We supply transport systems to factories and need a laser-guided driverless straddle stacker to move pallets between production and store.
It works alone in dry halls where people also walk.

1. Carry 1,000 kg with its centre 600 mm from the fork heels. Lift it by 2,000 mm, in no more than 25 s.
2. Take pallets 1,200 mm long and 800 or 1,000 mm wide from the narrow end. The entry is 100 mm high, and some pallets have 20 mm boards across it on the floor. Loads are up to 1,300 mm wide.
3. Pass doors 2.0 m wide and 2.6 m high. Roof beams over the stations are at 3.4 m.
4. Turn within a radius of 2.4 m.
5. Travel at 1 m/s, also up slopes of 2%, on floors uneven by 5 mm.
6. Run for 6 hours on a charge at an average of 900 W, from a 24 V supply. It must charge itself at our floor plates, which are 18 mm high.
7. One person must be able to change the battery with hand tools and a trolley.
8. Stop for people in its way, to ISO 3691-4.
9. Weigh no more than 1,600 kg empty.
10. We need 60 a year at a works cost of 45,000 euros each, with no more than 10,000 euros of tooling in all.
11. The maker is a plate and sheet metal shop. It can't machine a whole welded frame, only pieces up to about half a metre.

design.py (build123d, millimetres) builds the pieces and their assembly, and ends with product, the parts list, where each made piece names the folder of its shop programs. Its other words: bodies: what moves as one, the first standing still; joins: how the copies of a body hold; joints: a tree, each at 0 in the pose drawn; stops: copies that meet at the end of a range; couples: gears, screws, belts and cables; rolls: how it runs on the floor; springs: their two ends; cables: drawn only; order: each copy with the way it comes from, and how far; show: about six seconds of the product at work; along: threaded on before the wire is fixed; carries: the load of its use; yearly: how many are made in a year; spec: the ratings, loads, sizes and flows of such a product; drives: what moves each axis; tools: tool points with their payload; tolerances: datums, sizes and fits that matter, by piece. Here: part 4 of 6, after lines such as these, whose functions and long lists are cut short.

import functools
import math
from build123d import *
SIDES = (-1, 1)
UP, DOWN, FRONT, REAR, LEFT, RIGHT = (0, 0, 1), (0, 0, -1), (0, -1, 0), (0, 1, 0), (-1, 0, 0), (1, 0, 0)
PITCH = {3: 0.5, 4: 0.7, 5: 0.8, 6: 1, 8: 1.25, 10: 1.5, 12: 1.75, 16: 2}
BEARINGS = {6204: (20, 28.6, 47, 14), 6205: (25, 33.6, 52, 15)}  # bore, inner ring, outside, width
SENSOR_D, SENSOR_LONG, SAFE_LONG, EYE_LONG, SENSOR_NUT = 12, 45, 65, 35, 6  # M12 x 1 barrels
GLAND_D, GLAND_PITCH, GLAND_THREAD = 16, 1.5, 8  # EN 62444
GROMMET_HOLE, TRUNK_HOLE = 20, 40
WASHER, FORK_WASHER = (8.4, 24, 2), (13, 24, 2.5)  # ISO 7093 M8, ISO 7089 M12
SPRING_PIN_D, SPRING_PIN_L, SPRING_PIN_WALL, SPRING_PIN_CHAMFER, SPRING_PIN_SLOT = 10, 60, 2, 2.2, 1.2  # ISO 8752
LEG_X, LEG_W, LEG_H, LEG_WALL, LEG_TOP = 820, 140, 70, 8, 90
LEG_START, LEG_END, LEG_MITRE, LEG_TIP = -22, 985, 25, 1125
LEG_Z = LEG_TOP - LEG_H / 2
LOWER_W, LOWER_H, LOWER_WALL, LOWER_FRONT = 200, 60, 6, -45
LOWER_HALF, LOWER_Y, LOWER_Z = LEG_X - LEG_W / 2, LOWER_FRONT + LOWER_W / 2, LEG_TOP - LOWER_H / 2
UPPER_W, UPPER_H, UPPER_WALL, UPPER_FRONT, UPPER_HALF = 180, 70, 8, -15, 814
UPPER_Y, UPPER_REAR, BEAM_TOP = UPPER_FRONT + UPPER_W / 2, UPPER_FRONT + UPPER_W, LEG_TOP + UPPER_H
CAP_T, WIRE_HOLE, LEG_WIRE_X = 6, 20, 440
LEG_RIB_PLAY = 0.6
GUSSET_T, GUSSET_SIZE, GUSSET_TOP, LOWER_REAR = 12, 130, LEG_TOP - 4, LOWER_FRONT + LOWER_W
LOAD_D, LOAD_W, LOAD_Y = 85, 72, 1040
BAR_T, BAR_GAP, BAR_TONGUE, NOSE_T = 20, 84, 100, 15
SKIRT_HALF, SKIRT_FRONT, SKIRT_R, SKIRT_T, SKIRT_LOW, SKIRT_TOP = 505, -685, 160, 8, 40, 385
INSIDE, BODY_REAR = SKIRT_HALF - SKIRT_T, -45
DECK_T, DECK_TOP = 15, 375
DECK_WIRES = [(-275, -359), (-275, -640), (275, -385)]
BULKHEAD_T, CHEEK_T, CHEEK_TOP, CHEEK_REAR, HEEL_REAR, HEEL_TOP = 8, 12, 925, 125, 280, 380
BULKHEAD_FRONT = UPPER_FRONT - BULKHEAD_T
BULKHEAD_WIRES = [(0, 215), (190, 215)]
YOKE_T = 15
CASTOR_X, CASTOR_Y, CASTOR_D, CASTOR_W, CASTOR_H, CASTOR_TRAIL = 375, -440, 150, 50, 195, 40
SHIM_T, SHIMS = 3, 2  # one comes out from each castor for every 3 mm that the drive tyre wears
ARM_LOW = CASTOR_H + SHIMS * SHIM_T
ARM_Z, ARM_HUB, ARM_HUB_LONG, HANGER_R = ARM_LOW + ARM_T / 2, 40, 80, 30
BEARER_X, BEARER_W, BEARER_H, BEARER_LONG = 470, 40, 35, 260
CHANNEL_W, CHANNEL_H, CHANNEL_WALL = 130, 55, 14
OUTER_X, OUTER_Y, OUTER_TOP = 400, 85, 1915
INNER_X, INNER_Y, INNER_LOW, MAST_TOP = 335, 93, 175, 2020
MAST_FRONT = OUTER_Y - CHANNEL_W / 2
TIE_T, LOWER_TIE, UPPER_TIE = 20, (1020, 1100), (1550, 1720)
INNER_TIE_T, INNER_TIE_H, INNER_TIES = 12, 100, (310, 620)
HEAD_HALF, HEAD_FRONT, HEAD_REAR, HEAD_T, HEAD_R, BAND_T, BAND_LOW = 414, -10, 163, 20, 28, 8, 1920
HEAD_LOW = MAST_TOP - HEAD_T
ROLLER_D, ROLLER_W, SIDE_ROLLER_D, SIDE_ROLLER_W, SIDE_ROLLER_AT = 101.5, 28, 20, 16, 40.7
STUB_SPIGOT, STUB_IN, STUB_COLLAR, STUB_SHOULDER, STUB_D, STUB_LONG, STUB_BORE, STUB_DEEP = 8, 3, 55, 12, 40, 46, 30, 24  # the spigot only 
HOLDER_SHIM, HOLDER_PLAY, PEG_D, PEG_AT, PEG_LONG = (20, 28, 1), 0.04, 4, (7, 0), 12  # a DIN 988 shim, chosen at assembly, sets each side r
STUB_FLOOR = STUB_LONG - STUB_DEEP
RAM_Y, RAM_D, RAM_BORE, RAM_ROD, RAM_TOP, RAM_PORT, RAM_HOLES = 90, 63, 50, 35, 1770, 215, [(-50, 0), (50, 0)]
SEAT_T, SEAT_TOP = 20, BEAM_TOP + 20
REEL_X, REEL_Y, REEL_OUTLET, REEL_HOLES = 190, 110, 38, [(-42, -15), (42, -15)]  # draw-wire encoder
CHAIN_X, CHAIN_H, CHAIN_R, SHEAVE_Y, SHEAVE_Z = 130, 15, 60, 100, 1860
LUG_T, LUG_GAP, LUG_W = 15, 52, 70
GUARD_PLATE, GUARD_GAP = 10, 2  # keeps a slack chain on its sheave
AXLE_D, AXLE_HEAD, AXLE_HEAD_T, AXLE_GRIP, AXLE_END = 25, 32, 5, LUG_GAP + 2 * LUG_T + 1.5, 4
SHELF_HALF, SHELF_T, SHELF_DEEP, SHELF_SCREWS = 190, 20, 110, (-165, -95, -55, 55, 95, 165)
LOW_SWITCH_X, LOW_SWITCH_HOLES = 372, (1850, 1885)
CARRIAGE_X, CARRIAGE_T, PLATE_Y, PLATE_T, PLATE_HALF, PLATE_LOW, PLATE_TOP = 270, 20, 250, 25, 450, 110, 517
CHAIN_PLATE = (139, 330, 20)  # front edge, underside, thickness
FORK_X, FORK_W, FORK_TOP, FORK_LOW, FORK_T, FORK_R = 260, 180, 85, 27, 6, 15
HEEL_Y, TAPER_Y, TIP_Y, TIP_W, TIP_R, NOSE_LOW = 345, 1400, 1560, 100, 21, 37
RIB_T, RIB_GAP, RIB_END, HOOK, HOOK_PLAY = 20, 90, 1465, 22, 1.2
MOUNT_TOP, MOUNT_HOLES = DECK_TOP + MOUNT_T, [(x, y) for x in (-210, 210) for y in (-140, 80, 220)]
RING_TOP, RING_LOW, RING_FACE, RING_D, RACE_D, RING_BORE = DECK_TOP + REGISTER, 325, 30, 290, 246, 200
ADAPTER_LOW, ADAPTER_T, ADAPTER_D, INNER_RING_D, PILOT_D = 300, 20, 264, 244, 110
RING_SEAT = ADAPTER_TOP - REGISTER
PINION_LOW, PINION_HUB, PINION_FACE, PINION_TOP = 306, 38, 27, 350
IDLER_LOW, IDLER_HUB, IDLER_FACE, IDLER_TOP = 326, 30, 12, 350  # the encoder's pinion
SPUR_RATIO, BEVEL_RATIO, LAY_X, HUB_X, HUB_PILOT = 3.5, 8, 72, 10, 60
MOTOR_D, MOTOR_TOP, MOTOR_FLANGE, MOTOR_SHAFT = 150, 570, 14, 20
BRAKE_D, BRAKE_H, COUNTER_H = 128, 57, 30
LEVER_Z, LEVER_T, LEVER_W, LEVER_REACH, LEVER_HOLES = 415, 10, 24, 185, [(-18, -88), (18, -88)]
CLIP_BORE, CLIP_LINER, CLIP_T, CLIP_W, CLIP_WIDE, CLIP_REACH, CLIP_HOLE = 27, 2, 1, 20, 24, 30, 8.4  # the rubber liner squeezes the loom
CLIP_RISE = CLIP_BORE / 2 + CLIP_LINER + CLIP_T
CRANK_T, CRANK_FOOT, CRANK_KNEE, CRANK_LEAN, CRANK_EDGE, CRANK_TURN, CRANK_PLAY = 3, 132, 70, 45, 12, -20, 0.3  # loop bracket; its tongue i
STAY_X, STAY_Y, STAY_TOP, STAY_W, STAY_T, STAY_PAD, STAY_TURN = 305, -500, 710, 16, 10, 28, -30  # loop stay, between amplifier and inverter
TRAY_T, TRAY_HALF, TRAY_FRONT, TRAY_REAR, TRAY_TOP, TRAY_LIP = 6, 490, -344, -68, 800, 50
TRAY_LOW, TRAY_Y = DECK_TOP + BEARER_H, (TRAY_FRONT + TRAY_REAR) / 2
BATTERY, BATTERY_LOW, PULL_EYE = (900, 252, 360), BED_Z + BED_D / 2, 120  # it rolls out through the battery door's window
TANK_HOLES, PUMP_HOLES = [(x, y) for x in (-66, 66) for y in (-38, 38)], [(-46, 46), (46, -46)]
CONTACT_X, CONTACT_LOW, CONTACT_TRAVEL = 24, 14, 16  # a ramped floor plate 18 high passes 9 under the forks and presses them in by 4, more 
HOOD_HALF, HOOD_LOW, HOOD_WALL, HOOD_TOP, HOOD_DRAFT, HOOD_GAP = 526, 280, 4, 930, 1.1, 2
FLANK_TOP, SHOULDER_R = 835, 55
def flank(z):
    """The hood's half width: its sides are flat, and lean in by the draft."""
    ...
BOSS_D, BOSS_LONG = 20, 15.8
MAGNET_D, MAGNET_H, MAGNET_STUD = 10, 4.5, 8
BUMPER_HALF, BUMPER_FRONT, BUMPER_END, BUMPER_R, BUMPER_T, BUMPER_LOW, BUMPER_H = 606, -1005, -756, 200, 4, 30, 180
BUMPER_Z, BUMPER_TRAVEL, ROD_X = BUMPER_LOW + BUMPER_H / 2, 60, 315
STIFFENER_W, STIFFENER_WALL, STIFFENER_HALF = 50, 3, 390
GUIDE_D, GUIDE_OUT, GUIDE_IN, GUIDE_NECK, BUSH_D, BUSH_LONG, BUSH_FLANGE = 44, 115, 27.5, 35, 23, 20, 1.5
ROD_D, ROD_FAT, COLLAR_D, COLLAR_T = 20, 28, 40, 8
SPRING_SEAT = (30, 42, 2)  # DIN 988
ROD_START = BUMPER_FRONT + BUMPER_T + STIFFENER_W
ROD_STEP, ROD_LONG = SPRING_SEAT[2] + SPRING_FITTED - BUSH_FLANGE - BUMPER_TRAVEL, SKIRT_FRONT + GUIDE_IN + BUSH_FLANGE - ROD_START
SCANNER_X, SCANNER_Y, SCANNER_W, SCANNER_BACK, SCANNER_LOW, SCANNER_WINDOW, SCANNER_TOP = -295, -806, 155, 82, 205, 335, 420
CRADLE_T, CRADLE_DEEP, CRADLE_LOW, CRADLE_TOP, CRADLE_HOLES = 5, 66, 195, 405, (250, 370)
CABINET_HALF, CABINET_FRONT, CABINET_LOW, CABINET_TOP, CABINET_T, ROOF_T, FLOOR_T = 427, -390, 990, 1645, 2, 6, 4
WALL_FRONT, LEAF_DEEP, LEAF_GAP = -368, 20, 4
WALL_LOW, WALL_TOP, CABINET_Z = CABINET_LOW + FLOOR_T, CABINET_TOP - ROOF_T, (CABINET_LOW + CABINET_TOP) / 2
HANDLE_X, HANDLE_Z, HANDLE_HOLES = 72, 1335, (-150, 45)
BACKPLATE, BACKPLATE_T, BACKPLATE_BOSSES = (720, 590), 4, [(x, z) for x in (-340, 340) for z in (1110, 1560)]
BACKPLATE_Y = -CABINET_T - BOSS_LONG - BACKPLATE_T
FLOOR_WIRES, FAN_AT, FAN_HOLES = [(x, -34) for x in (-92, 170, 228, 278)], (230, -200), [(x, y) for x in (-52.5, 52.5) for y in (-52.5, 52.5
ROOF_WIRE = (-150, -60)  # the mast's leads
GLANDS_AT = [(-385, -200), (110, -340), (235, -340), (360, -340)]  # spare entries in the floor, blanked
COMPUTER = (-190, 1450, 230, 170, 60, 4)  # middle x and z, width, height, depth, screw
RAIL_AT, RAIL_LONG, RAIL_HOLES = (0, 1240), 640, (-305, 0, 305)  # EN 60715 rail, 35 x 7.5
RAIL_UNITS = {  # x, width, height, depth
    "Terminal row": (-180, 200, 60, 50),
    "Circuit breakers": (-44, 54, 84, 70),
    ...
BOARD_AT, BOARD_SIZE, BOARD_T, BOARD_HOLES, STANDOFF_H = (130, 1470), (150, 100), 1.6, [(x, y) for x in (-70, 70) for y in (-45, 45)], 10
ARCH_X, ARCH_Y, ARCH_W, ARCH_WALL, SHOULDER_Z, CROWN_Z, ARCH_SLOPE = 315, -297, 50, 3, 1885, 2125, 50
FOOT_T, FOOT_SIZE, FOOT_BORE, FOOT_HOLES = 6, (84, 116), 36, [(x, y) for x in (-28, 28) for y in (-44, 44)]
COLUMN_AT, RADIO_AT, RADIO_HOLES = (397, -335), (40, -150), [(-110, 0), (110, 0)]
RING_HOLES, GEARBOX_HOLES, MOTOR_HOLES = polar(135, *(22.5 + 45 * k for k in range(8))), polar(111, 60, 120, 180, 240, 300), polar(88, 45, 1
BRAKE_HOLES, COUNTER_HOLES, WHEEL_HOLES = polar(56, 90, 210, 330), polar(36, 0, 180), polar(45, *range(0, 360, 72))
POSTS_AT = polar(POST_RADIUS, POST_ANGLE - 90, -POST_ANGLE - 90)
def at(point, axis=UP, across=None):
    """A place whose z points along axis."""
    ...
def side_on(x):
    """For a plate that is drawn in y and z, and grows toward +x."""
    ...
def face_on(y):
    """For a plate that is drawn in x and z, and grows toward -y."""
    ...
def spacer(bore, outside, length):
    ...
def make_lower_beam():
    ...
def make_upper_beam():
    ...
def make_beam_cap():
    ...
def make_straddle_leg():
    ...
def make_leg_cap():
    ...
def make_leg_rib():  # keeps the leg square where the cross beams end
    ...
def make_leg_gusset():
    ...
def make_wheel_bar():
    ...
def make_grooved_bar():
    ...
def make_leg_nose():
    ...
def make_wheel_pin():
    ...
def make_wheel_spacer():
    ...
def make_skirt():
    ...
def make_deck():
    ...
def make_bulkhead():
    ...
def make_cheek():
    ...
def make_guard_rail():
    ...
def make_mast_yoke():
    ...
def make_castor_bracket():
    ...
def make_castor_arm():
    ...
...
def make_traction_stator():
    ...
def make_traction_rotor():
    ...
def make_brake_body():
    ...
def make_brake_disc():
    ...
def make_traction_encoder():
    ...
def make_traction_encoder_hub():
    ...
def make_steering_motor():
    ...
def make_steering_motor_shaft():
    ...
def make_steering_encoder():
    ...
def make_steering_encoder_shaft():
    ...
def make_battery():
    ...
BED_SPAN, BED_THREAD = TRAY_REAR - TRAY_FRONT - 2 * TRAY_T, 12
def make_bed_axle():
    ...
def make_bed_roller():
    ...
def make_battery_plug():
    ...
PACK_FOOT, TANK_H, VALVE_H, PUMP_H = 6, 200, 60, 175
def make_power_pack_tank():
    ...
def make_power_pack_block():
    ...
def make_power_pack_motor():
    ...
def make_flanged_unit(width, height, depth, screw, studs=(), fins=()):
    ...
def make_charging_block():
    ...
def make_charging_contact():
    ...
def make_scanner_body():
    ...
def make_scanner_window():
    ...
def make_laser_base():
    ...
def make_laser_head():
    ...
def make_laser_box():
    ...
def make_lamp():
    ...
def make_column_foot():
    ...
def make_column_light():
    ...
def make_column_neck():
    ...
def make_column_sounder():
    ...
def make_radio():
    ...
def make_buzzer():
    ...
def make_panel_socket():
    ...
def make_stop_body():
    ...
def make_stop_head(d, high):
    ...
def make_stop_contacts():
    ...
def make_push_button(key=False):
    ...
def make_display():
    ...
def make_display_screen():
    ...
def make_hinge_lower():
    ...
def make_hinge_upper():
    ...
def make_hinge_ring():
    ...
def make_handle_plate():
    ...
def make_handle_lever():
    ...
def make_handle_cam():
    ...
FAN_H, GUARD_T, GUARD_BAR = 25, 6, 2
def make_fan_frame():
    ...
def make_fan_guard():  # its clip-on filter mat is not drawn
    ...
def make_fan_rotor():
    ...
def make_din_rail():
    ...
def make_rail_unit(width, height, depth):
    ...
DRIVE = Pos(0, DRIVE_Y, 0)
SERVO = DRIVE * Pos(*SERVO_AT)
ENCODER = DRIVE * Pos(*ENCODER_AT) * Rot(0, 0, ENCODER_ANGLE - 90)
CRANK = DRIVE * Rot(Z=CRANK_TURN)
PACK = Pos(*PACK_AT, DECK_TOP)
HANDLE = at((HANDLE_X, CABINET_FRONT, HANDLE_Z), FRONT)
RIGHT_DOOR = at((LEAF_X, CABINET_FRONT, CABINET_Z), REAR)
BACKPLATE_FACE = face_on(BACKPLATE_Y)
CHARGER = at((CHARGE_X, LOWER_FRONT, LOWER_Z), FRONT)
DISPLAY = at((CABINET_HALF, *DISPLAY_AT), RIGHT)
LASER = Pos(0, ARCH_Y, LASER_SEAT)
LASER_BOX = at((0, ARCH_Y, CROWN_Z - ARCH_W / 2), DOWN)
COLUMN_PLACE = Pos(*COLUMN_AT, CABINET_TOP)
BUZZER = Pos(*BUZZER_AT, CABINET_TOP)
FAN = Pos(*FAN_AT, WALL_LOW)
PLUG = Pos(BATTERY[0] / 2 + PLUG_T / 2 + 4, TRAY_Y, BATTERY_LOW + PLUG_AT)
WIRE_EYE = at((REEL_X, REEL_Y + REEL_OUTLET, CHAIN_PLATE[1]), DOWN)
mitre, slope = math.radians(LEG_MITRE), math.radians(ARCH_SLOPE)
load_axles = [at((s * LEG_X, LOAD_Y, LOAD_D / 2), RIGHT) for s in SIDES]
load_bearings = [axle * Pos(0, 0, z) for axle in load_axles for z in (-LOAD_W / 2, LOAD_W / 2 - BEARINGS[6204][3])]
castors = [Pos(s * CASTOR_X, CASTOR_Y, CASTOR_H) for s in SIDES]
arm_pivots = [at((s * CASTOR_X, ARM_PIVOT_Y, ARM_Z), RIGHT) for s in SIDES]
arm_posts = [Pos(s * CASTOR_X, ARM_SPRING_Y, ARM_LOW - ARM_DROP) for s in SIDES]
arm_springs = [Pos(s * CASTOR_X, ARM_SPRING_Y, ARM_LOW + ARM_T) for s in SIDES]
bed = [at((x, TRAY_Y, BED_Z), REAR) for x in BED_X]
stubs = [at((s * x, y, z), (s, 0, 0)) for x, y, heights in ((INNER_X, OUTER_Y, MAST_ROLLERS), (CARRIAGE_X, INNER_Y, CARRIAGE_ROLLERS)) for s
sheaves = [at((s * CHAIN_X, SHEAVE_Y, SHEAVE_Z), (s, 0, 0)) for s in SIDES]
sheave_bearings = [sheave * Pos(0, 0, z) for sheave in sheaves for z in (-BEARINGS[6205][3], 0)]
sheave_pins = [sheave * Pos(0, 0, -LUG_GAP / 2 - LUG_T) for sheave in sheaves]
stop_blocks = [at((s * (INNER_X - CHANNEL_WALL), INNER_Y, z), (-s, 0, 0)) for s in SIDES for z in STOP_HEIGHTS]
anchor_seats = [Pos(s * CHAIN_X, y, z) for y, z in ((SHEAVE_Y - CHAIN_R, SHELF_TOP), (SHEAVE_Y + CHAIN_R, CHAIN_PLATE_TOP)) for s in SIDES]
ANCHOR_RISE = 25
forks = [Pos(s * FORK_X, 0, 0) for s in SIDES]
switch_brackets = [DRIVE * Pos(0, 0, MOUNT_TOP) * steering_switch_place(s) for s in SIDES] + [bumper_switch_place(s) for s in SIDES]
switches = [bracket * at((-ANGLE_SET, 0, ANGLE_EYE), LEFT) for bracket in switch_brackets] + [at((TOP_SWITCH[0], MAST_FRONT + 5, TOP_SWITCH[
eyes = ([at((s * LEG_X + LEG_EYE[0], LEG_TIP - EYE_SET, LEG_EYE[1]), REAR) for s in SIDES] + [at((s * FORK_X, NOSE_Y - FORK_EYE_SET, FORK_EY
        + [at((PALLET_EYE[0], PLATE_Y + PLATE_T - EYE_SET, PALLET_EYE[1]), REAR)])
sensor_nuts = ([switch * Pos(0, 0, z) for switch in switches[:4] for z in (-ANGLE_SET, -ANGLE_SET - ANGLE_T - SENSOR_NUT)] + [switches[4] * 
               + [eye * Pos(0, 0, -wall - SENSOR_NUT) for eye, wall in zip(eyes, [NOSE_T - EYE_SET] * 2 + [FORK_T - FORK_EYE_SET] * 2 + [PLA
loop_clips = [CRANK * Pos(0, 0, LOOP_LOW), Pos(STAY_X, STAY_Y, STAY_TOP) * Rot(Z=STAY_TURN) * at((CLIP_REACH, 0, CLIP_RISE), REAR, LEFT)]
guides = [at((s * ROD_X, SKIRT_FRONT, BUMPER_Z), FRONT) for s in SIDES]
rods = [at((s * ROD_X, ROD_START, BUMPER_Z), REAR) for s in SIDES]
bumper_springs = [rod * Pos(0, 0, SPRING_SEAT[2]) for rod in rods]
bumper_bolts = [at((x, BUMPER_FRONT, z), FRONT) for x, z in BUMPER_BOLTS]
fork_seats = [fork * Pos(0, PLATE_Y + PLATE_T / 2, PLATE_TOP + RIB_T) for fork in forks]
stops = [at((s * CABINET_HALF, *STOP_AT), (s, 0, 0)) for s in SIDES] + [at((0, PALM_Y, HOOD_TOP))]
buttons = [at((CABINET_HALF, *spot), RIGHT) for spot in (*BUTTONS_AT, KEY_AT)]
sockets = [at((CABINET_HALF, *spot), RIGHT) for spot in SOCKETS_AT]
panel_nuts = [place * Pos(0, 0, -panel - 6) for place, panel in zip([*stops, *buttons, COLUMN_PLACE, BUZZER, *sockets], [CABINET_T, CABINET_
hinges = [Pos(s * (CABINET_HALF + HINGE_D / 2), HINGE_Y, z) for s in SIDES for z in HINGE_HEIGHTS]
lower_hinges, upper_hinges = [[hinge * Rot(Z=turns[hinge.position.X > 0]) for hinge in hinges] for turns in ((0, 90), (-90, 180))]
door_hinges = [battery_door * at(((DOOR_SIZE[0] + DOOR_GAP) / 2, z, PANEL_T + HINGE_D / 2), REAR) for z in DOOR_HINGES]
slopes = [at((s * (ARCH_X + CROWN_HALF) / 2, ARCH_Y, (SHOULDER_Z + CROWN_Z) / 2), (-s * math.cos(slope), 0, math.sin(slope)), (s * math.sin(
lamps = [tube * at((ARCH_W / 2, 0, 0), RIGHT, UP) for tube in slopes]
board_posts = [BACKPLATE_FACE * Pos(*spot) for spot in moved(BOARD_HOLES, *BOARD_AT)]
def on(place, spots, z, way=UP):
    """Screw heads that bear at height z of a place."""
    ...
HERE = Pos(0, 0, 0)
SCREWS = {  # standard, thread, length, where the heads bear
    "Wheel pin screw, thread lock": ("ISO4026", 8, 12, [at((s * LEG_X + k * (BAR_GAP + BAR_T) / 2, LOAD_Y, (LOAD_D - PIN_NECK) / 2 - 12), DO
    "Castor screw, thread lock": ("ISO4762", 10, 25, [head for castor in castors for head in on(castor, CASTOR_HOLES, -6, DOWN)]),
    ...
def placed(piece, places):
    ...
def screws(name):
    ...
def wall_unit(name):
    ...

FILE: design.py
def rail_unit(name):
    x, *size = RAIL_UNITS[name]
    return BACKPLATE_FACE * Pos(x, RAIL_AT[1]) * make_rail_unit(*size)


if __name__ == "__main__":
    assembly = Compound(children=[
        at((0, LOWER_Y, LOWER_Z), RIGHT) * make_lower_beam(),  # Lower beam-1
        at((0, UPPER_Y, LEG_TOP + UPPER_H / 2), RIGHT) * make_upper_beam(),  # Upper beam-1
        *placed(make_beam_cap(), [at((s * UPPER_HALF, UPPER_Y, LEG_TOP + UPPER_H / 2), (s, 0, 0)) for s in SIDES]),  # Beam cap
        *placed(make_straddle_leg(), [at((s * LEG_X, 0, LEG_Z), REAR, (s, 0, 0)) for s in SIDES]),  # Straddle leg
        *placed(make_leg_cap(), [at((s * LEG_X, LEG_START, LEG_Z), (s * math.sin(mitre), -math.cos(mitre), 0), (s * math.cos(mitre), math.sin(mitre), 0)) for s in SIDES]),  # Leg cap
        *placed(make_leg_rib(), [at((s * LEG_X, LOWER_REAR - GUSSET_T / 2, LEG_Z - LEG_RIB_PLAY / 2), REAR) for s in SIDES]),  # Leg rib
        *placed(make_leg_gusset(), [Pos(s * LOWER_HALF, LOWER_REAR, GUSSET_TOP - GUSSET_T) * Rot(0, 0, 45 + 45 * s) for s in SIDES]),  # Leg gusset
        *placed(make_wheel_bar(), [side_on(s * LEG_X - BAR_GAP / 2 - BAR_T) for s in SIDES]),  # Wheel bar
        *placed(make_grooved_bar(), [side_on(s * LEG_X + BAR_GAP / 2) for s in SIDES]),  # Grooved bar
        *placed(make_leg_nose(), [Pos(s * LEG_X, 0) * face_on(LEG_TIP) for s in SIDES]),  # Leg nose
        make_skirt(),  # Skirt-1
        Pos(0, 0, DECK_TOP - DECK_T) * make_deck(),  # Deck-1
        face_on(UPPER_FRONT) * make_bulkhead(),  # Bulkhead-1
        *placed(make_cheek(), [side_on(-INSIDE - CHEEK_T), side_on(INSIDE)]),  # Cheek
        face_on(BODY_REAR + CHEEK_T) * make_door_post(),  # Door post-1
        at((flank(FLANK_TOP) - SHOULDER_R, BODY_REAR, FLANK_TOP), FRONT) * make_hood_rest(),  # Hood rest-1
        *placed(make_guard_rail(), [Pos(s * (INSIDE + CHEEK_T / 2), 0) for s in SIDES]),  # Guard rail
        Pos(0, 0, CHEEK_TOP - YOKE_T) * make_mast_yoke(),  # Mast yoke-1
        *placed(make_castor_bracket(), [pivot * Pos(0, 0, z) for pivot in arm_pivots for z in (-BAR_GAP / 2 - BAR_T, BAR_GAP / 2)]),  # Castor bracket
        *placed(make_castor_post(), arm_posts),  # Castor post
        *placed(make_tray_bearer(), [Pos(s * BEARER_X, TRAY_Y, DECK_TOP) for s in SIDES]),  # Tray bearer
        *placed(make_weld_boss(), [screw * Pos(0, 0, -HOOD_WALL - BOSS_LONG) for screw in hood_screws]),  # Hood boss
        at((SCANNER_X, SKIRT_FRONT, 0), FRONT) * make_scanner_pad(),  # Scanner pad-1
        *placed(make_bumper_guide(), guides),  # Bumper guide
        Pos(0, 0, BEAM_TOP) * make_cylinder_seat(),  # Cylinder seat-1
        *placed(make_outer_channel(), [at((s * OUTER_X, OUTER_Y, 0), UP, (0, s, 0)) for s in SIDES]),  # Outer channel
        face_on(MAST_FRONT) * make_lower_tie(),  # Lower tie-1
        face_on(MAST_FRONT) * make_upper_tie(),  # Upper tie-1
        Pos(0, 0, UPPER_TIE[1] - SHELF_T) * make_shelf_ledge(),  # Shelf ledge-1
        *placed(make_load_wheel(), load_axles),  # Load wheel
        *placed(make_inner_ring(6204), load_bearings),  # Wheel bearing inner ring
        *placed(make_outer_ring(6204), load_bearings),  # Wheel bearing outer ring
        *placed(make_wheel_pin(), load_axles),  # Wheel pin
        *placed(make_wheel_spacer(), [axle * at((0, 0, k * LOAD_W / 2), (0, 0, k)) for axle in load_axles for k in SIDES]),  # Wheel spacer
        *placed(make_castor_arm(), [Pos(s * CASTOR_X, 0, ARM_LOW) for s in SIDES]),  # Castor arm
        *placed(make_castor_hub(), arm_pivots),  # Castor hub
        *placed(make_bush(), [pivot * at((0, 0, k * ARM_HUB_LONG / 2), (0, 0, k)) for pivot in arm_pivots for k in SIDES]),  # Castor bush
        *placed(make_wheel_pin(), arm_pivots),  # Castor pin
        *placed(make_castor_spring(), arm_springs),  # Castor spring
        *placed(make_bumper_collar(), [post * Pos(0, 0, -COLLAR_T) for post in arm_posts]),  # Castor collar
        *placed(make_castor_shim(), [castor * Pos(0, 0, k * SHIM_T) for castor in castors for k in range(SHIMS)]),  # Castor shim
        *placed(make_castor_plate(), castors),  # Castor plate
        *placed(make_castor_fork(), castors),  # Castor fork
        *placed(make_castor_wheel(), [castor * CASTOR_AXLE for castor in castors]),  # Castor wheel
        *placed(make_grommet(LOWER_WALL), [at((s * LEG_WIRE_X, LOWER_FRONT, LOWER_Z), FRONT) for s in SIDES]),  # Beam grommet
        *placed(make_grommet(DECK_T, TRUNK_HOLE), on(HERE, DECK_WIRES, DECK_TOP)),  # Deck grommet
        *placed(make_grommet(BULKHEAD_T, TRUNK_HOLE), on(face_on(BULKHEAD_FRONT), BULKHEAD_WIRES, 0)),  # Bulkhead grommet
        CHARGER * make_charging_block(),  # Charging block-1
        *placed(make_charging_contact(), [CHARGER * Pos(s * CONTACT_X, 0) for s in SIDES]),  # Charging contact
        DRIVE * Pos(0, 0, DECK_TOP) * make_drive_plate(),  # Drive plate-1
        DRIVE * make_slewing_ring_outer(),  # Slewing ring outer-1
        DRIVE * make_slewing_ring_inner(),  # Slewing ring inner-1
        DRIVE * Pos(0, 0, ADAPTER_LOW) * make_adapter_plate(),  # Adapter plate-1
        DRIVE * make_gearbox_housing(),  # Gearbox housing-1
        DRIVE * make_gearbox_input(),  # Gearbox input-1
        DRIVE * Pos(LAY_X, 0) * make_gearbox_lay_shaft(),  # Gearbox lay shaft-1
        DRIVE * make_gearbox_output(),  # Gearbox output-1
        DRIVE * WHEEL_AXIS * make_drive_wheel(),  # Drive wheel-1
        DRIVE * make_traction_stator(),  # Traction stator-1
        DRIVE * make_traction_rotor(),  # Traction rotor-1
        DRIVE * make_brake_body(),  # Brake body-1
        DRIVE * make_brake_disc(),  # Brake disc-1
        DRIVE * make_traction_encoder(),  # Traction encoder-1
        DRIVE * Pos(0, 0, MOTOR_TOP + BRAKE_H + 2) * make_traction_encoder_hub(),  # Traction encoder hub-1
        SERVO * make_steering_motor(),  # Steering motor-1
        SERVO * make_steering_motor_shaft(),  # Steering motor shaft-1
        SERVO * Pos(0, 0, PINION_LOW) * make_steering_pinion(),  # Steering pinion-1
        SERVO * Pos(0, 0, PINION_TOP) * spacer(*WASHER),  # Pinion washer-1
        ENCODER * make_steering_encoder(),  # Steering encoder-1
        ENCODER * make_steering_encoder_shaft(),  # Steering encoder shaft-1
        ENCODER * Pos(0, 0, IDLER_LOW) * make_encoder_pinion(),  # Encoder pinion-1
        DRIVE * Pos(0, 0, LEVER_Z) * make_steering_lever(),  # Steering lever-1
        CRANK * Pos(0, 0, MOTOR_TOP + BRAKE_H) * make_loop_bracket(),  # Loop bracket-1
        *placed(make_clip_band(), loop_clips),  # Loop clip
        *placed(make_clip_liner(), loop_clips),  # Loop clip liner
        loop_clips[0] * at((CLIP_REACH, -CLIP_RISE - CRANK_T, 0), FRONT) * make_nut(8, 13, 6.8),  # Loop clip nut-1
        *placed(make_stop_post(), on(DRIVE, POSTS_AT, MOUNT_TOP)),  # Stop post
        *placed(make_switch_bracket(), switch_brackets),  # Switch bracket
        *placed(make_barrel_sensor(SENSOR_LONG), switches[:2] + switches[4:]),  # Proximity switch
        *placed(make_barrel_sensor(SAFE_LONG), switches[2:4]),  # Bumper switch
        *placed(make_barrel_sensor(EYE_LONG), eyes),  # Photoelectric sensor
        *placed(make_nut(SENSOR_D, 18, SENSOR_NUT), sensor_nuts),  # Sensor nut
        Pos(0, RAM_Y, SEAT_TOP) * make_cylinder_barrel(),  # Cylinder barrel-1
        Pos(0, RAM_Y, SEAT_TOP) * make_cylinder_rod(),  # Cylinder rod-1
        Pos(REEL_X, REEL_Y, SEAT_TOP) * make_height_encoder(),  # Height encoder-1
        WIRE_EYE * make_wire_end(),  # Draw wire end-1
        Pos(-LOW_SWITCH_X, 0) * face_on(MAST_FRONT) * make_mast_switch(),  # Mast switch-1
        Pos(-LOW_SWITCH_X, 0) * face_on(MAST_FRONT) * make_mast_box(),  # Mast box-1
        Pos(0, 0, UPPER_TIE[1]) * make_anchor_shelf(),  # Anchor shelf-1
        at((-INNER_X, INNER_Y, 0), UP, FRONT) * make_left_inner_channel(),  # Left inner channel-1
        at((INNER_X, INNER_Y, 0), UP, REAR) * make_right_inner_channel(),  # Right inner channel-1
        *placed(make_inner_tie(), [at((0, INNER_Y - CHANNEL_W / 2 + INNER_TIE_T, z), FRONT) for z in INNER_TIES]),  # Inner tie
        Pos(0, 0, HEAD_LOW) * make_head_plate(),  # Head plate-1
        Pos(0, 0, BAND_LOW) * make_head_band(),  # Head band-1
        *placed(make_sheave_lug(), [at((s * CHAIN_X + x, SHEAVE_Y, SHEAVE_Z), RIGHT) for s in SIDES for x in (-LUG_GAP / 2 - LUG_T, LUG_GAP / 2)]),  # Sheave lug
        *placed(make_chain_keeper(), [at((s * CHAIN_X, SHEAVE_Y + GUARD_PLATE / 2, SHEAVE_Z), FRONT) for s in SIDES]),  # Chain keeper
        *placed(make_roller_stub(), stubs),  # Roller stub
        *placed(make_roller_inner(), [place * Pos(0, 0, STUB_SHOULDER) for place in stubs]),  # Mast roller inner ring
        *placed(make_roller_outer(), [place * Pos(0, 0, STUB_SHOULDER) for place in stubs]),  # Mast roller outer ring
        *placed(make_shaft_circlip(STUB_D), [place * Pos(0, 0, STUB_SHOULDER + ROLLER_W) for place in stubs]),  # Roller circlip
        *placed(spacer(*HOLDER_SHIM), [place * Pos(0, 0, STUB_FLOOR) for place in stubs]),  # Side roller shim
        *placed(make_side_roller_holder(), stubs),  # Side roller holder
        *placed(make_side_roller(), [place * SIDE_AXLE for place in stubs]),  # Side roller
        *placed(make_stop_block(), stop_blocks),  # Stop block
        *placed(make_sheave(), sheaves),  # Sheave
        *placed(make_inner_ring(6205), sheave_bearings),  # Sheave bearing inner ring
        *placed(make_outer_ring(6205), sheave_bearings),  # Sheave bearing outer ring
        *placed(make_bore_circlip(52), [sheave * Pos(0, 0, BEARINGS[6205][3]) for sheave in sheaves]),  # Sheave circlip
        *placed(make_sheave_spacer(), [sheave * at((0, 0, k * BEARINGS[6205][3]), (0, 0, k)) for sheave in sheaves for k in SIDES]),  # Sheave spacer
        *placed(make_sheave_pin(), sheave_pins),  # Sheave pin
        *placed(make_shaft_circlip(AXLE_D), [pin * Pos(0, 0, AXLE_GRIP) for pin in sheave_pins]),  # Pin circlip
        *placed(make_chain_anchor(), [seat * Pos(0, 0, ANCHOR_RISE) for seat in anchor_seats]),  # Chain anchor
        *placed(make_nut(16, 24, ANCHOR_NUT), anchor_seats),  # Anchor lock nut
        *placed(make_nut(16, 24, ANCHOR_NUT), [seat * Pos(0, 0, -SHELF_T - ANCHOR_NUT) for seat in anchor_seats]),  # Anchor nut
        *placed(make_carriage_cheek(), [side_on(-CARRIAGE_X), side_on(CARRIAGE_X - CARRIAGE_T)]),  # Carriage cheek
        face_on(PLATE_Y + PLATE_T) * make_carriage_plate(),  # Carriage plate-1
        Pos(0, 0, CHAIN_PLATE[1]) * make_chain_plate(),  # Chain plate-1
        *placed(make_fork_rib(), [fork * side_on(x) for fork in forks for x in (-RIB_GAP / 2 - RIB_T, RIB_GAP / 2)]),  # Fork rib
        *placed(make_heel_plate(), [fork * side_on(x) for fork in forks for x in (-RIB_GAP / 2, RIB_GAP / 2 - RIB_T)]),  # Heel plate
        *placed(make_fork_blade(), forks),  # Fork blade
        *placed(make_fork_shank(), [fork * face_on(HEEL_Y + FORK_T) for fork in forks]),  # Fork shank
        *placed(make_fork_hanger(), [fork * Pos(0, 0, PLATE_TOP) for fork in forks]),  # Fork hanger
        *placed(spacer(*FORK_WASHER), fork_seats),  # Fork washer
        *placed(make_fork_tip(), [fork * Pos(0, 0, FORK_TOP - FORK_T) for fork in forks]),  # Fork tip
        *placed(make_fork_nose(), [fork * Pos(0, 0, NOSE_LOW) for fork in forks]),  # Fork nose
        make_battery_tray(),  # Battery tray-1
        Pos(STAY_X, STAY_Y, STAY_TOP - STAY_T) * make_loop_stay(),  # Loop stay-1
        *placed(make_battery_keeper(), [at((s * BATTERY[0] / 2, TRAY_Y, TRAY_LOW + TRAY_T), (0, -s, 0), (s, 0, 0)) for s in SIDES]),  # Battery keeper
        *placed(make_bed_axle(), bed),  # Bed axle
        *placed(make_bed_roller(), bed),  # Bed roller
        Pos(0, TRAY_Y, BATTERY_LOW) * make_battery(),  # Battery-1
        PLUG * make_battery_plug(),  # Battery plug-1
        wall_unit("Traction inverter"),  # Traction inverter-1
        wall_unit("Steering amplifier"),  # Steering amplifier-1
        wall_unit("Power terminals"),  # Power terminals-1
        wall_unit("Charge relay"),  # Charge relay-1
        wall_unit("Main fuse"),  # Main fuse-1
        wall_unit("Main contactor"),  # Main contactor-1
        wall_unit("Branch fuses"),  # Branch fuses-1
        wall_unit("Pump contactor"),  # Pump contactor-1
        wall_unit("Junction box"),  # Junction box-1
        PACK * make_power_pack_tank(),  # Power pack tank-1
        PACK * make_power_pack_block(),  # Power pack valve block-1
        PACK * make_power_pack_motor(),  # Power pack motor-1
        make_hood(),  # Hood-1
        *placed(make_insert(), panel_holes),  # Hood insert
        *placed(spacer(*WASHER), hood_screws),  # Hood washer
        *placed(make_door_magnet(), magnets),  # Door magnet
        battery_door * make_battery_door(),  # Battery door-1
        hatch * make_hatch(),  # Hatch-1
        Pos(0, 0, BUMPER_LOW) * make_bumper(),  # Bumper-1
        at((0, ROD_START - STIFFENER_W / 2, BUMPER_Z), RIGHT) * make_bumper_beam(),  # Bumper beam-1
        *placed(make_bumper_rod(), rods),  # Bumper rod
        *placed(make_spring_pin(), [Pos(s * ROD_X, ROD_START - STIFFENER_W / 2, BUMPER_Z + SPRING_PIN_L / 2) for s in SIDES]),  # Bumper pin
        *placed(make_lock_nut(), [bolt * at((0, 0, -BUMPER_T - STIFFENER_W), DOWN) for bolt in bumper_bolts]),  # Bumper nut
        *placed(make_beam_sleeve(), [bolt * at((0, 0, -BUMPER_T - STIFFENER_WALL), DOWN) for bolt in bumper_bolts]),  # Beam sleeve
        *placed(spacer(*SPRING_SEAT), rods),  # Spring seat
        *placed(make_bumper_spring(), bumper_springs),  # Bumper spring
        *placed(make_bumper_collar(), [rod * Pos(0, 0, ROD_LONG) for rod in rods]),  # Bumper collar
        *placed(make_bush(), [guide * end for guide in guides for end in (at((0, 0, GUIDE_OUT)), at((0, 0, -GUIDE_IN), DOWN))]),  # Guide bush
        Pos(SCANNER_X, 0) * make_scanner_bracket(),  # Scanner bracket-1
        Pos(SCANNER_X, SCANNER_Y) * make_scanner_body(),  # Safety scanner-1
        Pos(SCANNER_X, SCANNER_Y) * make_scanner_window(),  # Safety scanner window-1
        make_cabinet_wall(),  # Cabinet wall-1
        Pos(0, 0, WALL_TOP) * make_cabinet_roof(),  # Cabinet roof-1
        Pos(0, 0, CABINET_LOW) * make_cabinet_floor(),  # Cabinet floor-1
        *placed(make_weld_boss(), on(face_on(0), BACKPLATE_BOSSES, CABINET_T)),  # Backplate boss
        make_mullion(),  # Mullion-1
        *placed(make_hinge_lower(), lower_hinges + door_hinges),  # Hinge lower half
        *placed(make_hinge_ring(), hinges + door_hinges),  # Hinge ring
        *placed(make_hinge_upper(), upper_hinges + [hinge * Rot(Z=90) for hinge in door_hinges]),  # Hinge upper half
        at((-LEAF_X, CABINET_FRONT, CABINET_Z), REAR) * make_left_door(),  # Left door-1
        at((0, WALL_FRONT, CABINET_Z), FRONT) * make_door_lip(),  # Door lip-1

        RIGHT_DOOR * make_right_door(),  # Right door-1
        HANDLE * make_handle_plate(),  # Handle plate-1
        HANDLE * make_handle_lever(),  # Handle lever-1
        HANDLE * make_handle_cam(),  # Handle cam-1
        face_on(BACKPLATE_Y + BACKPLATE_T) * make_backplate(),  # Backplate-1
        BACKPLATE_FACE * Pos(*COMPUTER[:2]) * make_flanged_unit(*COMPUTER[2:], fins=range(-80, 81, 16)),  # Vehicle computer-1
        BACKPLATE_FACE * Pos(*RAIL_AT) * make_din_rail(),  # DIN rail-1
        rail_unit("Terminal row"),  # Terminal row-1
        rail_unit("Circuit breakers"),  # Circuit breakers-1
        rail_unit("Input module"),  # Input module-1
        rail_unit("Converter"),  # Converter-1
        rail_unit("Safety controller"),  # Safety controller-1
        rail_unit("Speed monitor"),  # Speed monitor-1
        rail_unit("Precharge breaker"),  # Precharge breaker-1
        rail_unit("Key relay"),  # Key relay-1
        *placed(make_standoff(), board_posts),  # Standoff
        BACKPLATE_FACE * Pos(*BOARD_AT, STANDOFF_H) * make_output_board(),  # Output board-1
        FAN * make_fan_frame(),  # Fan frame-1
        FAN * make_fan_rotor(),  # Fan rotor-1
        FAN * Pos(0, 0, FAN_H) * make_fan_guard(),  # Fan guard-1
        *placed(make_grommet(FLOOR_T), on(HERE, FLOOR_WIRES, CABINET_LOW, DOWN)),  # Floor grommet
        *placed(make_gland(), on(HERE, GLANDS_AT, CABINET_LOW, DOWN)),  # Floor gland
        Pos(*ROOF_WIRE, CABINET_TOP) * make_grommet(ROOF_T),  # Roof grommet-1
        DISPLAY * make_display(),  # Display-1
        DISPLAY * make_display_screen(),  # Display screen-1
        *placed(make_stop_body(), stops[:2]),  # Emergency stop body
        *placed(make_stop_head(40, 21), stops[:2]),  # Emergency stop head
        *placed(make_stop_contacts(), stops[:2]),  # Emergency stop contacts
        stops[2] * make_stop_body(),  # Palm stop body-1
        stops[2] * make_stop_head(110, 38),  # Palm stop head-1
        stops[2] * make_stop_contacts(),  # Palm stop contacts-1
        *placed(make_push_button(), buttons[:4]),  # Push button
        buttons[4] * make_push_button(key=True),  # Key switch-1
        *placed(make_panel_nut(), panel_nuts),  # Panel nut
        *placed(make_arch_foot(), [Pos(s * ARCH_X, ARCH_Y, CABINET_TOP) for s in SIDES]),  # Arch foot
        *placed(make_arch_leg(), [at((s * ARCH_X, ARCH_Y, CABINET_TOP + FOOT_T), UP, (s, 0, 0)) for s in SIDES]),  # Arch leg
        *placed(make_arch_slope(), slopes),  # Arch slope
        at((0, ARCH_Y, CROWN_Z), RIGHT, UP) * make_arch_crown(),  # Arch crown-1
        LASER * Pos(0, 0, -FOOT_T) * make_laser_seat(),  # Laser seat-1
        LASER * make_laser_base(),  # Navigation laser base-1
        LASER * make_laser_head(),  # Navigation laser window-1
        LASER_BOX * make_laser_box(),  # Laser junction box-1
        *placed(make_lamp(), lamps),  # Warning lamp
        COLUMN_PLACE * make_column_foot(),  # Signal column foot-1
        COLUMN_PLACE * make_column_light(),  # Signal column light-1
        COLUMN_PLACE * make_column_neck(),  # Signal column neck-1
        COLUMN_PLACE * make_column_sounder(),  # Signal column sounder-1
        Pos(*RADIO_AT, CABINET_TOP) * make_radio(),  # Radio-1
        BUZZER * make_buzzer(),  # Buzzer-1
        *placed(make_panel_socket(), sockets),  # Panel socket
        *screws("Wheel pin screw, thread lock"),  # Wheel pin screw, thread lock
        *screws("Castor screw, thread lock"),  # Castor screw, thread lock
        *screws("Castor pin screw, thread lock"),  # Castor pin screw, thread lock
        *screws("Castor stop screw, thread lock"),  # Castor stop screw, thread lock
        *screws("Charging block screw, thread lock"),  # Charging block screw, thread lock
        *screws("Ring screw"),  # Ring screw
        *screws("Gearbox screw"),  # Gearbox screw
        *screws("Wheel screw, thread lock"),  # Wheel screw, thread lock
        *screws("Motor screw"),  # Motor screw
        *screws("Brake screw, thread lock"),  # Brake screw, thread lock
        *screws("Traction encoder screw, thread lock"),  # Traction encoder screw, thread lock
        *screws("Encoder hub screw"),  # Encoder hub screw
        *screws("Steering motor screw"),  # Steering motor screw
        *screws("Steering encoder screw, thread lock"),  # Steering encoder screw, thread lock
        *screws("Pinion screw, thread lock"),  # Pinion screw, thread lock
        *screws("Encoder pinion screw"),  # Encoder pinion screw
        *screws("Lever screw"),  # Lever screw
        *screws("Loop clip screw, thread lock"),  # Loop clip screw, thread lock
        *screws("Bracket screw, thread lock"),  # Bracket screw, thread lock
        *screws("Drive plate screw"),  # Drive plate screw
        *screws("Cylinder screw"),  # Cylinder screw
        *screws("Rod screw, thread lock"),  # Rod screw, thread lock
        *screws("Height encoder screw, thread lock"),  # Height encoder screw, thread lock
        *screws("Stop block screw"),  # Stop block screw
        *screws("Sheave pin screw, thread lock"),  # Sheave pin screw, thread lock
        *screws("Shelf screw, thread lock"),  # Shelf screw, thread lock
        *screws("Fork screw, thread lock"),  # Fork screw, thread lock
        *screws("Mast switch screw"),  # Mast switch screw
        *screws("Mast box screw"),  # Mast box screw
        *screws("Tray screw, thread lock"),  # Tray screw, thread lock
        *screws("Keeper screw, nylon patch"),  # Keeper screw, nylon patch
        *screws("Bed screw, thread lock"),  # Bed screw, thread lock
        *screws("Power stage screw, thread lock"),  # Power stage screw, thread lock
        *screws("Power pack screw, thread lock"),  # Power pack screw, thread lock
        *screws("Tank screw"),  # Tank screw
        *screws("Pump motor screw"),  # Pump motor screw
        *screws("Hood screw"),  # Hood screw
        *screws("Panel screw"),  # Panel screw
        *screws("Collar screw, thread lock"),  # Collar screw, thread lock
        *screws("Bumper screw"),  # Bumper screw
        *screws("Scanner bracket screw, thread lock"),  # Scanner bracket screw, thread lock
        *screws("Scanner screw, thread lock"),  # Scanner screw, thread lock
        *screws("Cabinet screw, thread lock"),  # Cabinet screw, thread lock
        *screws("Backplate screw, thread lock"),  # Backplate screw, thread lock
        *screws("Computer screw, thread lock"),  # Computer screw, thread lock
        *screws("Rail screw, thread lock"),  # Rail screw, thread lock
        *screws("Board screw"),  # Board screw
        *screws("Fan screw"),  # Fan screw
        *screws("Display screw"),  # Display screw
        *screws("Mullion screw, thread lock"),  # Mullion screw, thread lock
        *screws("Handle screw, thread lock"),  # Handle screw, thread lock
        *screws("Arch screw, thread lock"),  # Arch screw, thread lock
        *screws("Radio screw"),  # Radio screw
        *screws("Laser screw"),  # Laser screw
        *screws("Levelling screw, thread lock"),  # Levelling screw, thread lock
        *screws("Laser box screw, nylon patch"),  # Laser box screw, nylon patch
        *screws("Lamp screw, nylon patch"),  # Lamp screw, nylon patch
    ])


# The product

def one(*names):
    return [f"{name}-1" for name in names]


def some(name, *numbers):
    return [f"{name}-{k}" for k in numbers]


def each(name, count=None):
    return some(name, *range(1, (count or len(SCREWS[name][3])) + 1))


def point(place, *local):
    return [round(v, 3) for v in (place * Pos(*local or (0, 0, 0))).position]


def way(place, *local):
    return [round(v, 6) for v in (place * Pos(*local or UP)).position - place.position]


def made(material, finish, *names):
    return {name: {"folder": name.lower().replace(" ", "_"), "material": material, "finish": finish} for name in names}


def bought(what, finish, material, grams, *threads):
    return {"bought": what, "finish": finish, "material": material, "grams": grams, **({"threads": list(threads)} if threads else {})}


def thread(d, start, end, male=False, pitch=None):
    return {"male": male, "d": d, "pitch": pitch or PITCH[d], "from": list(start), "to": list(end)}


def holes(d, spots, z0, z1):
    return [thread(d, (x, y, z0), (x, y, z1)) for x, y in spots]


S355, S235, DC01, STEEL, IRON, ALLOY = "structural steel S355", "mild steel S235", "steel DC01", "steel", "cast iron", "aluminium"
BLACK, YELLOW, ZINC = "#1d1e21 paint", "#e2ab08 paint", "zinc steel"
CASTOR = "swivel castor, 150 x 50 polyurethane, 500 kg"
SLEWING = "four-point ball slewing ring 200 x 306, 100 outer teeth of module 3, greased, lip sealed"
GEARBOX = "spur and bevel wheel gearbox 28:1, oil bath, tapered roller bearings, lip seal, 1200 kg wheel load"
TRACTION = "AC induction traction motor 24 V, 1.8 kW and 7.3 N m for one hour at 2400 rpm, 18 N m peak, up to 2600 rpm, with temperature sensor"
BRAKE = "spring-applied brake 16 N m, 24 V, bore 20, 128 x 57, flange, with varistor"
COUNTER = "keyed hollow-shaft safety encoder 58 mm, 1024 lines, PL d, an incremental and a safe sine-cosine output"
SERVO_UNIT = "DC servo gearmotor 24 V, 400 W, 57 N m at 60 rpm, with encoder and planetary gearbox"
ENCODER_UNIT = "absolute multi-turn safety encoder 58 mm, shaft with flat, PL d, a CAN and a safe SSI output"
CLIP = "P-clip 27 mm, band 20 wide, rubber-lined steel, M8"
CYLINDER = "single-acting hydraulic cylinder 50/35 x 1000, 160 bar, rod seal, wiper and hose-burst valve"
ROLLER = "mast roller 40 x 101.5 x 28, sealed cylindrical rollers, static 70 kN"
SIDE_ROLLER = "side thrust roller insert 30 x 23 with locating peg, needle roller 20 x 16"
BED_ROLLER = "conveyor roller 25 x 250, steel tube on ball bearings, 12 mm axle tapped M6, 150 kg"
BUSH = "flanged composite bush 20 x 23 x 21.5, flange 30", "tin-plated steel", "mild steel strip with sintered bronze and PTFE lining", 20
CHARGING = "charging collector 24 V, 100 A, two sprung copper contacts, 16 mm travel"  # its springs and braids are not drawn
SCANNER = "safety laser scanner 190 degrees, 5.5 m, 24 V"
NAVIGATOR = "navigation laser scanner 360 degrees, 6 turns a second, 24 V"
HINGE = "weld-on drop hinge 12 x 60, 30 kg a pair"
LATCH = "lockable cabinet handle with quarter-turn cam, adjustable grip"
FAN_UNIT = "axial fan 120 x 120 x 25, 24 V, 4 W"
SCREEN = "touch display 10 inch, 24 V"
STOP, PALM = "emergency stop button 22 mm, 40 mm head, twist release, 2 NC", "emergency stop palm button 22 mm, 110 mm head, pull release, 2 NC"
CELLS = "valve-regulated lead traction battery 24 V 300 Ah in steel case, with pulling eye, 350 A socket and plug"
SIGNAL = "signal column 58 mm with sounder, 24 V, 5 W"
PANEL_THREAD = thread(22, (0, 0, -13), (0, 0, 0), True, 1.5)

pieces = {
    **made(S355, BLACK, "Lower beam", "Upper beam", "Beam cap", "Straddle leg", "Leg cap", "Leg rib", "Leg gusset", "Wheel bar", "Leg nose", "Skirt", "Deck", "Bulkhead", "Cheek", "Mast yoke", "Castor bracket",
           "Tray bearer", "Scanner pad", "Bumper guide", "Cylinder seat", "Outer channel", "Lower tie", "Upper tie", "Anchor shelf", "Left inner channel", "Right inner channel", "Inner tie",
           "Head plate", "Head band", "Sheave lug", "Roller stub", "Stop block", "Carriage cheek", "Carriage plate", "Chain plate", "Fork rib", "Fork blade", "Fork shank", "Fork hanger",
           "Fork tip", "Fork nose", "Drive plate", "Adapter plate", "Grooved bar", "Castor arm", "Castor hub", "Castor post", "Shelf ledge", "Chain keeper", "Heel plate", "Door post", "Hood rest"),
    **made(S235, BLACK, "Guard rail", "Battery tray", "Battery keeper", "Loop stay"),
    **made(S235, YELLOW, "Bumper", "Scanner bracket", "Cabinet roof", "Cabinet floor", "Arch foot", "Arch leg", "Arch slope", "Arch crown", "Laser seat", "Bumper beam"),
    **made(DC01, YELLOW, "Battery door", "Hatch", "Cabinet wall", "Left door", "Right door", "Door lip"),
    **made(S235, ZINC, "Switch bracket", "Steering lever", "Backplate", "Castor shim", "Loop bracket"),
    **made("steel C45", ZINC, "Wheel pin", "Sheave", "Stop post", "Bumper rod"),
    **made("free-cutting steel 11SMnPb30", ZINC, "Wheel spacer", "Sheave spacer", "Bumper collar", "Beam sleeve"),
    **made("alloy steel 42CrMo4", "blackened steel", "Sheave pin", "Steering pinion"),
    **made("aluminium 6061-T6", ALLOY, "Mullion", "Encoder pinion"),
    **made("spring steel", "blackened steel", "Bumper spring", "Castor spring"),
    **made("ABS", YELLOW, "Hood"),
    **made("FR4", "green", "Output board"),
    "Hood boss": {"folder": "weld_boss", "material": S235, "finish": BLACK},
    "Backplate boss": {"folder": "weld_boss", "material": S235, "finish": YELLOW},
    "Castor pin": {"folder": "wheel_pin", "material": "steel C45", "finish": ZINC},
    "Castor collar": {"folder": "bumper_collar", "material": "free-cutting steel 11SMnPb30", "finish": ZINC},
    **{name: {"bought": f"{standard} M{d}x{length}"} for name, (standard, d, length, _) in SCREWS.items()},
    "Wheel bearing inner ring": {"bought": "BEARING 6204"},
    "Wheel bearing outer ring": {"bought": "BEARING 6204"},
    "Sheave bearing inner ring": {"bought": "BEARING 6205"},
    "Sheave bearing outer ring": {"bought": "BEARING 6205"},
    "Anchor nut": {"bought": "ISO4032 M16"},
    "Anchor lock nut": {"bought": "ISO4032 M16"},
    "Bumper nut": {"bought": "ISO7040 M10"},
    "Loop clip nut": {"bought": "ISO4032 M8"},
    "Sensor nut": {"bought": "ISO4035 M12x1"},
    "Hood insert": {"bought": "INSERT M4x4"},
    "Fork washer": {"bought": "ISO7089 M12"},
    "Bumper pin": bought("slotted spring pin ISO 8752 10 x 60, heavy duty, 70.16 kN", "oiled spring steel", "spring steel", 22),
    "Spring seat": bought("shim ring 30 x 42 x 2, steel, DIN 988", STEEL, STEEL, 11),
    "Pinion washer": bought("large washer ISO 7093 M8", ZINC, STEEL, 6),
    "Hood washer": bought("large washer ISO 7093 M8", YELLOW, STEEL, 6),
    "Roller circlip": bought("shaft circlip DIN 471 40 x 1.75, groove 37.5 x 1.85", "blackened spring steel", "spring steel", 6),
    "Pin circlip": bought("shaft circlip DIN 471 25 x 1.2, groove 23.9 x 1.3", "blackened spring steel", "spring steel", 2),
    "Sheave circlip": bought("bore circlip DIN 472 52 x 2, groove 55 x 2.15", "blackened spring steel", "spring steel", 9),
    "Guide bush": bought(*BUSH),
    "Castor bush": bought(*BUSH),
    "Floor grommet": bought("push-in rubber grommet 20 x 15 for 4 mm sheet", "black rubber", "rubber", 2.4),
    "Beam grommet": bought("push-in rubber grommet 20 x 15 for 6 mm plate", "black rubber", "rubber", 2.7),
    "Roof grommet": bought("push-in rubber grommet 20 x 15 for 6 mm plate", "black rubber", "rubber", 2.7),
    "Deck grommet": bought("push-in rubber grommet 40 x 35 for 15 mm plate", "black rubber", "rubber", 8),
    "Bulkhead grommet": bought("push-in rubber grommet 40 x 35 for 8 mm plate", "black rubber", "rubber", 5.5),
    "Floor gland": bought("cable gland M16 x 1.5 with blanking plug", "grey plastic", "pa6", 9, thread(GLAND_D, (0, 0, 0), (0, 0, -GLAND_THREAD), True, GLAND_PITCH)),
    "Loop clip": bought(CLIP, ZINC, STEEL, 24),
    "Loop clip liner": bought(CLIP, "black rubber", "rubber", 5),
    "Standoff": bought("male-female hexagon standoff M3 x 10 + 6, 5.5 across flats, brass", "brass", "brass", 2, thread(3, (0, 0, -0.75), (0, 0, -6), True), *holes(3, [(0, 0)], STANDOFF_H, 4)),
    "Panel nut": bought("panel nut M22 x 1.5", "grey plastic", "pa6", 4, thread(22, (0, 0, 0), (0, 0, 6), pitch=1.5)),
    "Load wheel": bought("load roller 85 x 72, polyurethane on steel, 900 kg", "#8c8674 plastic", "polyurethane on steel", 1300),
    "Castor plate": bought(CASTOR, ZINC, STEEL, 1200),
    "Castor fork": bought(CASTOR, ZINC, STEEL, 1500),
    "Castor wheel": bought(CASTOR, "#6f716d plastic", "polyurethane on cast iron", 2400),
    "Charging block": bought(CHARGING, "black plastic", "pa6", 600),
    "Charging contact": bought(CHARGING, "copper", "copper", 570),
    "Slewing ring outer": bought(SLEWING, STEEL, "alloy steel 42CrMo4", 8600, *holes(10, RING_HOLES, RING_TOP, RING_TOP - 22)),
    "Slewing ring inner": bought(SLEWING, STEEL, "alloy steel 42CrMo4", 6700, *holes(12, GEARBOX_HOLES, RING_SEAT, RING_SEAT + 25)),
    "Gearbox housing": bought(GEARBOX, "#4d5257 paint", IRON, 17000),
    "Gearbox input": bought(GEARBOX, STEEL, STEEL, 220),
    "Gearbox lay shaft": bought(GEARBOX, STEEL, STEEL, 2000),
    "Gearbox output": bought(GEARBOX, STEEL, STEEL, 3400, *[thread(12, point(WHEEL_AXIS, x, y, HUB_X), point(WHEEL_AXIS, x, y, HUB_X + 14)) for x, y in WHEEL_HOLES]),
    "Drive wheel": bought("drive wheel 230 x 70, polyurethane tyre on cast iron, 1200 kg", "#7a4a22 plastic", "polyurethane on cast iron", 6500),
    "Traction stator": bought(TRACTION, "#2f3438 paint", "aluminium, iron and copper", 17000, *holes(8, LEVER_HOLES, LEVER_Z, LEVER_Z - 20), *holes(6, BRAKE_HOLES, MOTOR_TOP, MOTOR_TOP - 16)),
    "Traction rotor": bought(TRACTION, STEEL, STEEL, 6500),
    "Brake body": bought(BRAKE, ZINC, STEEL, 3200, *holes(4, COUNTER_HOLES, MOTOR_TOP + BRAKE_H, MOTOR_TOP + BRAKE_H - 10)),
    "Brake disc": bought(BRAKE, "black", "steel hub, aluminium disc with linings", 255),
    "Traction encoder": bought(COUNTER, "blue paint", ALLOY, 200),
    "Traction encoder hub": bought(COUNTER, STEEL, STEEL, 60, thread(4, (0, -15, 10), (0, -MOTOR_SHAFT / 2, 10))),
    "Steering motor": bought(SERVO_UNIT, "#30343a paint", STEEL, 5200),
    "Steering motor shaft": bought(SERVO_UNIT, STEEL, STEEL, 550, *holes(8, [(0, 0)], PINION_TOP - 0.5, PINION_TOP - 19.5)),
    "Steering encoder": bought(ENCODER_UNIT, "blue paint", ALLOY, 350),
    "Steering encoder shaft": bought(ENCODER_UNIT, STEEL, STEEL, 60),
    "Proximity switch": bought("inductive proximity switch M12 x 1, 4 mm, 24 V", "nickel", "brass", 25, thread(12, (0, 0, -1), (0, 0, 3 - SENSOR_LONG), True, 1)),
    "Bumper switch": bought("fail-safe inductive switch M12 x 1, 4 mm, 24 V, two self-testing outputs, PL d", "nickel", "brass", 40, thread(12, (0, 0, -1), (0, 0, 3 - SAFE_LONG), True, 1)),
    "Photoelectric sensor": bought("photoelectric sensor M12 x 1, 300 mm, 24 V, with test input", "nickel", "brass", 20, thread(12, (0, 0, -1), (0, 0, 3 - EYE_LONG), True, 1)),
    "Cylinder barrel": bought(CYLINDER, BLACK, STEEL, 18500),
    "Cylinder rod": bought(CYLINDER, "chrome", STEEL, 13600, *holes(10, [(0, 0)], HEAD_LOW - SEAT_TOP, HEAD_LOW - SEAT_TOP - 25)),
    "Height encoder": bought("draw-wire encoder 2.5 m, absolute, CAN", ALLOY, ALLOY, 600),
    "Draw wire end": bought("wire end stud M5 for a 1 mm draw wire", "stainless steel", "stainless steel", 7, thread(5, (0, 0, 0), (0, 0, -7), True)),
    "Mast switch": bought("inductive limit switch 40 x 78, 15 mm, 24 V", "#c9c6bb plastic", "pbt", 150),
    "Mast box": bought("sensor connection box 70 x 46, keyed M12 sockets", "#c9c6bb plastic", "pbt", 110),
    "Mast roller inner ring": bought(ROLLER, STEEL, "bearing steel 100Cr6", 410),
    "Mast roller outer ring": bought(ROLLER, STEEL, "bearing steel 100Cr6", 980),
    "Side roller shim": bought("shim ring 20 x 28 x 1, steel, DIN 988", STEEL, STEEL, 2.4),
    "Side roller holder": bought(SIDE_ROLLER, STEEL, STEEL, 75),
    "Side roller": bought(SIDE_ROLLER, STEEL, "bearing steel 100Cr6", 33),
    "Chain anchor": bought("leaf chain anchor bolt BL534, M16, with 5.95 mm pin", "blackened steel", STEEL, 160, thread(16, (0, 0, 0), (0, 0, -ANCHOR_STUD), True)),
    "Battery": bought(CELLS, "#3a3d42 paint", "lead", 250000),
    "Battery plug": bought(CELLS, "red plastic", "pa6", 300),
    "Bed axle": bought(BED_ROLLER, ZINC, STEEL, 390, *[thread(6, (0, 0, s * BED_SPAN / 2), (0, 0, s * (BED_SPAN / 2 - BED_THREAD))) for s in SIDES]),
    "Bed roller": bought(BED_ROLLER, ZINC, STEEL, 320),
    "Traction inverter": bought("AC traction inverter 24 V, 200 A peak, for a motor speed up to 2600 rpm, CAN, with precharge from its key input and two-channel safe torque off", "black plastic", ALLOY, 1700),
    "Steering amplifier": bought("servo amplifier 24 V, 60 A peak, CAN, with precharge from its key input and two-channel safe torque off", "#27508f paint", ALLOY, 700),
    "Power terminals": bought("stud terminal block 400 A, two poles, with charge tap", "red plastic", "pa6", 350),
    "Charge relay": bought("sealed charge relay 24 V, 120 A, coil 6 W, sensing voltage and current, with 125 A fuse", "#8d9094 plastic", "pa6", 350),
    "Main fuse": bought("fuse holder with 300 A main and 25 A control fuses", "#d8d4c4 plastic", "bakelite", 250),
    "Branch fuses": bought("fuse block on a 400 A bar, slow 125 A traction, 150 A pump and 30 A steering fuses", "#d8d4c4 plastic", "bakelite", 450),
    "Main contactor": bought("sealed DC contactor 24 V, 400 A, coil 15 W with varistor, mirror contact", "#8d9094 plastic", "pa6", 1100),
    "Pump contactor": bought("sealed DC contactor 24 V, 200 A, coil 15 W with varistor, mirror contact", "#8d9094 plastic", "pa6", 500),
    "Junction box": bought("sensor and actuator distribution box, keyed M12 sockets, 24 V", "#3b3e44 plastic", "pbt", 450),
    "Power pack tank": bought("power pack oil tank 5 l with foot, filler and breather, filled", BLACK, STEEL, 8500, *holes(6, TANK_HOLES, TANK_H, TANK_H - 14)),
    "Power pack valve block": bought("power pack manifold with gear pump 6 l/min, check valve, 160 bar relief, pressure transducer, 24 V proportional lowering valve and manual lowering valve", ALLOY, ALLOY, 3000,
                                     *holes(6, PUMP_HOLES, TANK_H + VALVE_H, TANK_H + VALVE_H - 14)),
    "Power pack motor": bought("DC pump motor 24 V, 2.2 kW, 114 mm frame", "#9a9da0 paint", STEEL, 9000),
    "Safety scanner": bought(SCANNER, "#f0bc0c paint", ALLOY, 3100, *[thread(6, (s * SCANNER_W / 2, CRADLE_SCREW_Y - SCANNER_Y, z), (s * (SCANNER_W / 2 - 12), CRADLE_SCREW_Y - SCANNER_Y, z)) for s in SIDES for z in CRADLE_HOLES]),
    "Safety scanner window": bought(SCANNER, "#17100f plastic", "pc", 200),
    "Hinge lower half": bought(HINGE, YELLOW, S235, 32),
    "Hinge upper half": bought(HINGE, YELLOW, S235, 19),
    "Hinge ring": bought(HINGE, "brass", "brass", 0.6),
    "Door magnet": bought("neodymium pot magnet 10 x 4.5 with M4 stud, 25 N", ZINC, STEEL, 3.5, thread(4, (0, 0, 0), (0, 0, -MAGNET_STUD), True)),  # set with thread lock
    "Handle plate": bought(LATCH, "#c9c2a6 paint", "zinc", 300, *holes(5, [(0, z) for z in HANDLE_HOLES], 0, 7)),
    "Handle lever": bought(LATCH, "black plastic", "pa6", 90),
    "Handle cam": bought(LATCH, ZINC, STEEL, 60),
    "Vehicle computer": bought("fanless vehicle computer 24 V, 25 W, CAN and Ethernet", "#55595e paint", ALLOY, 2200),
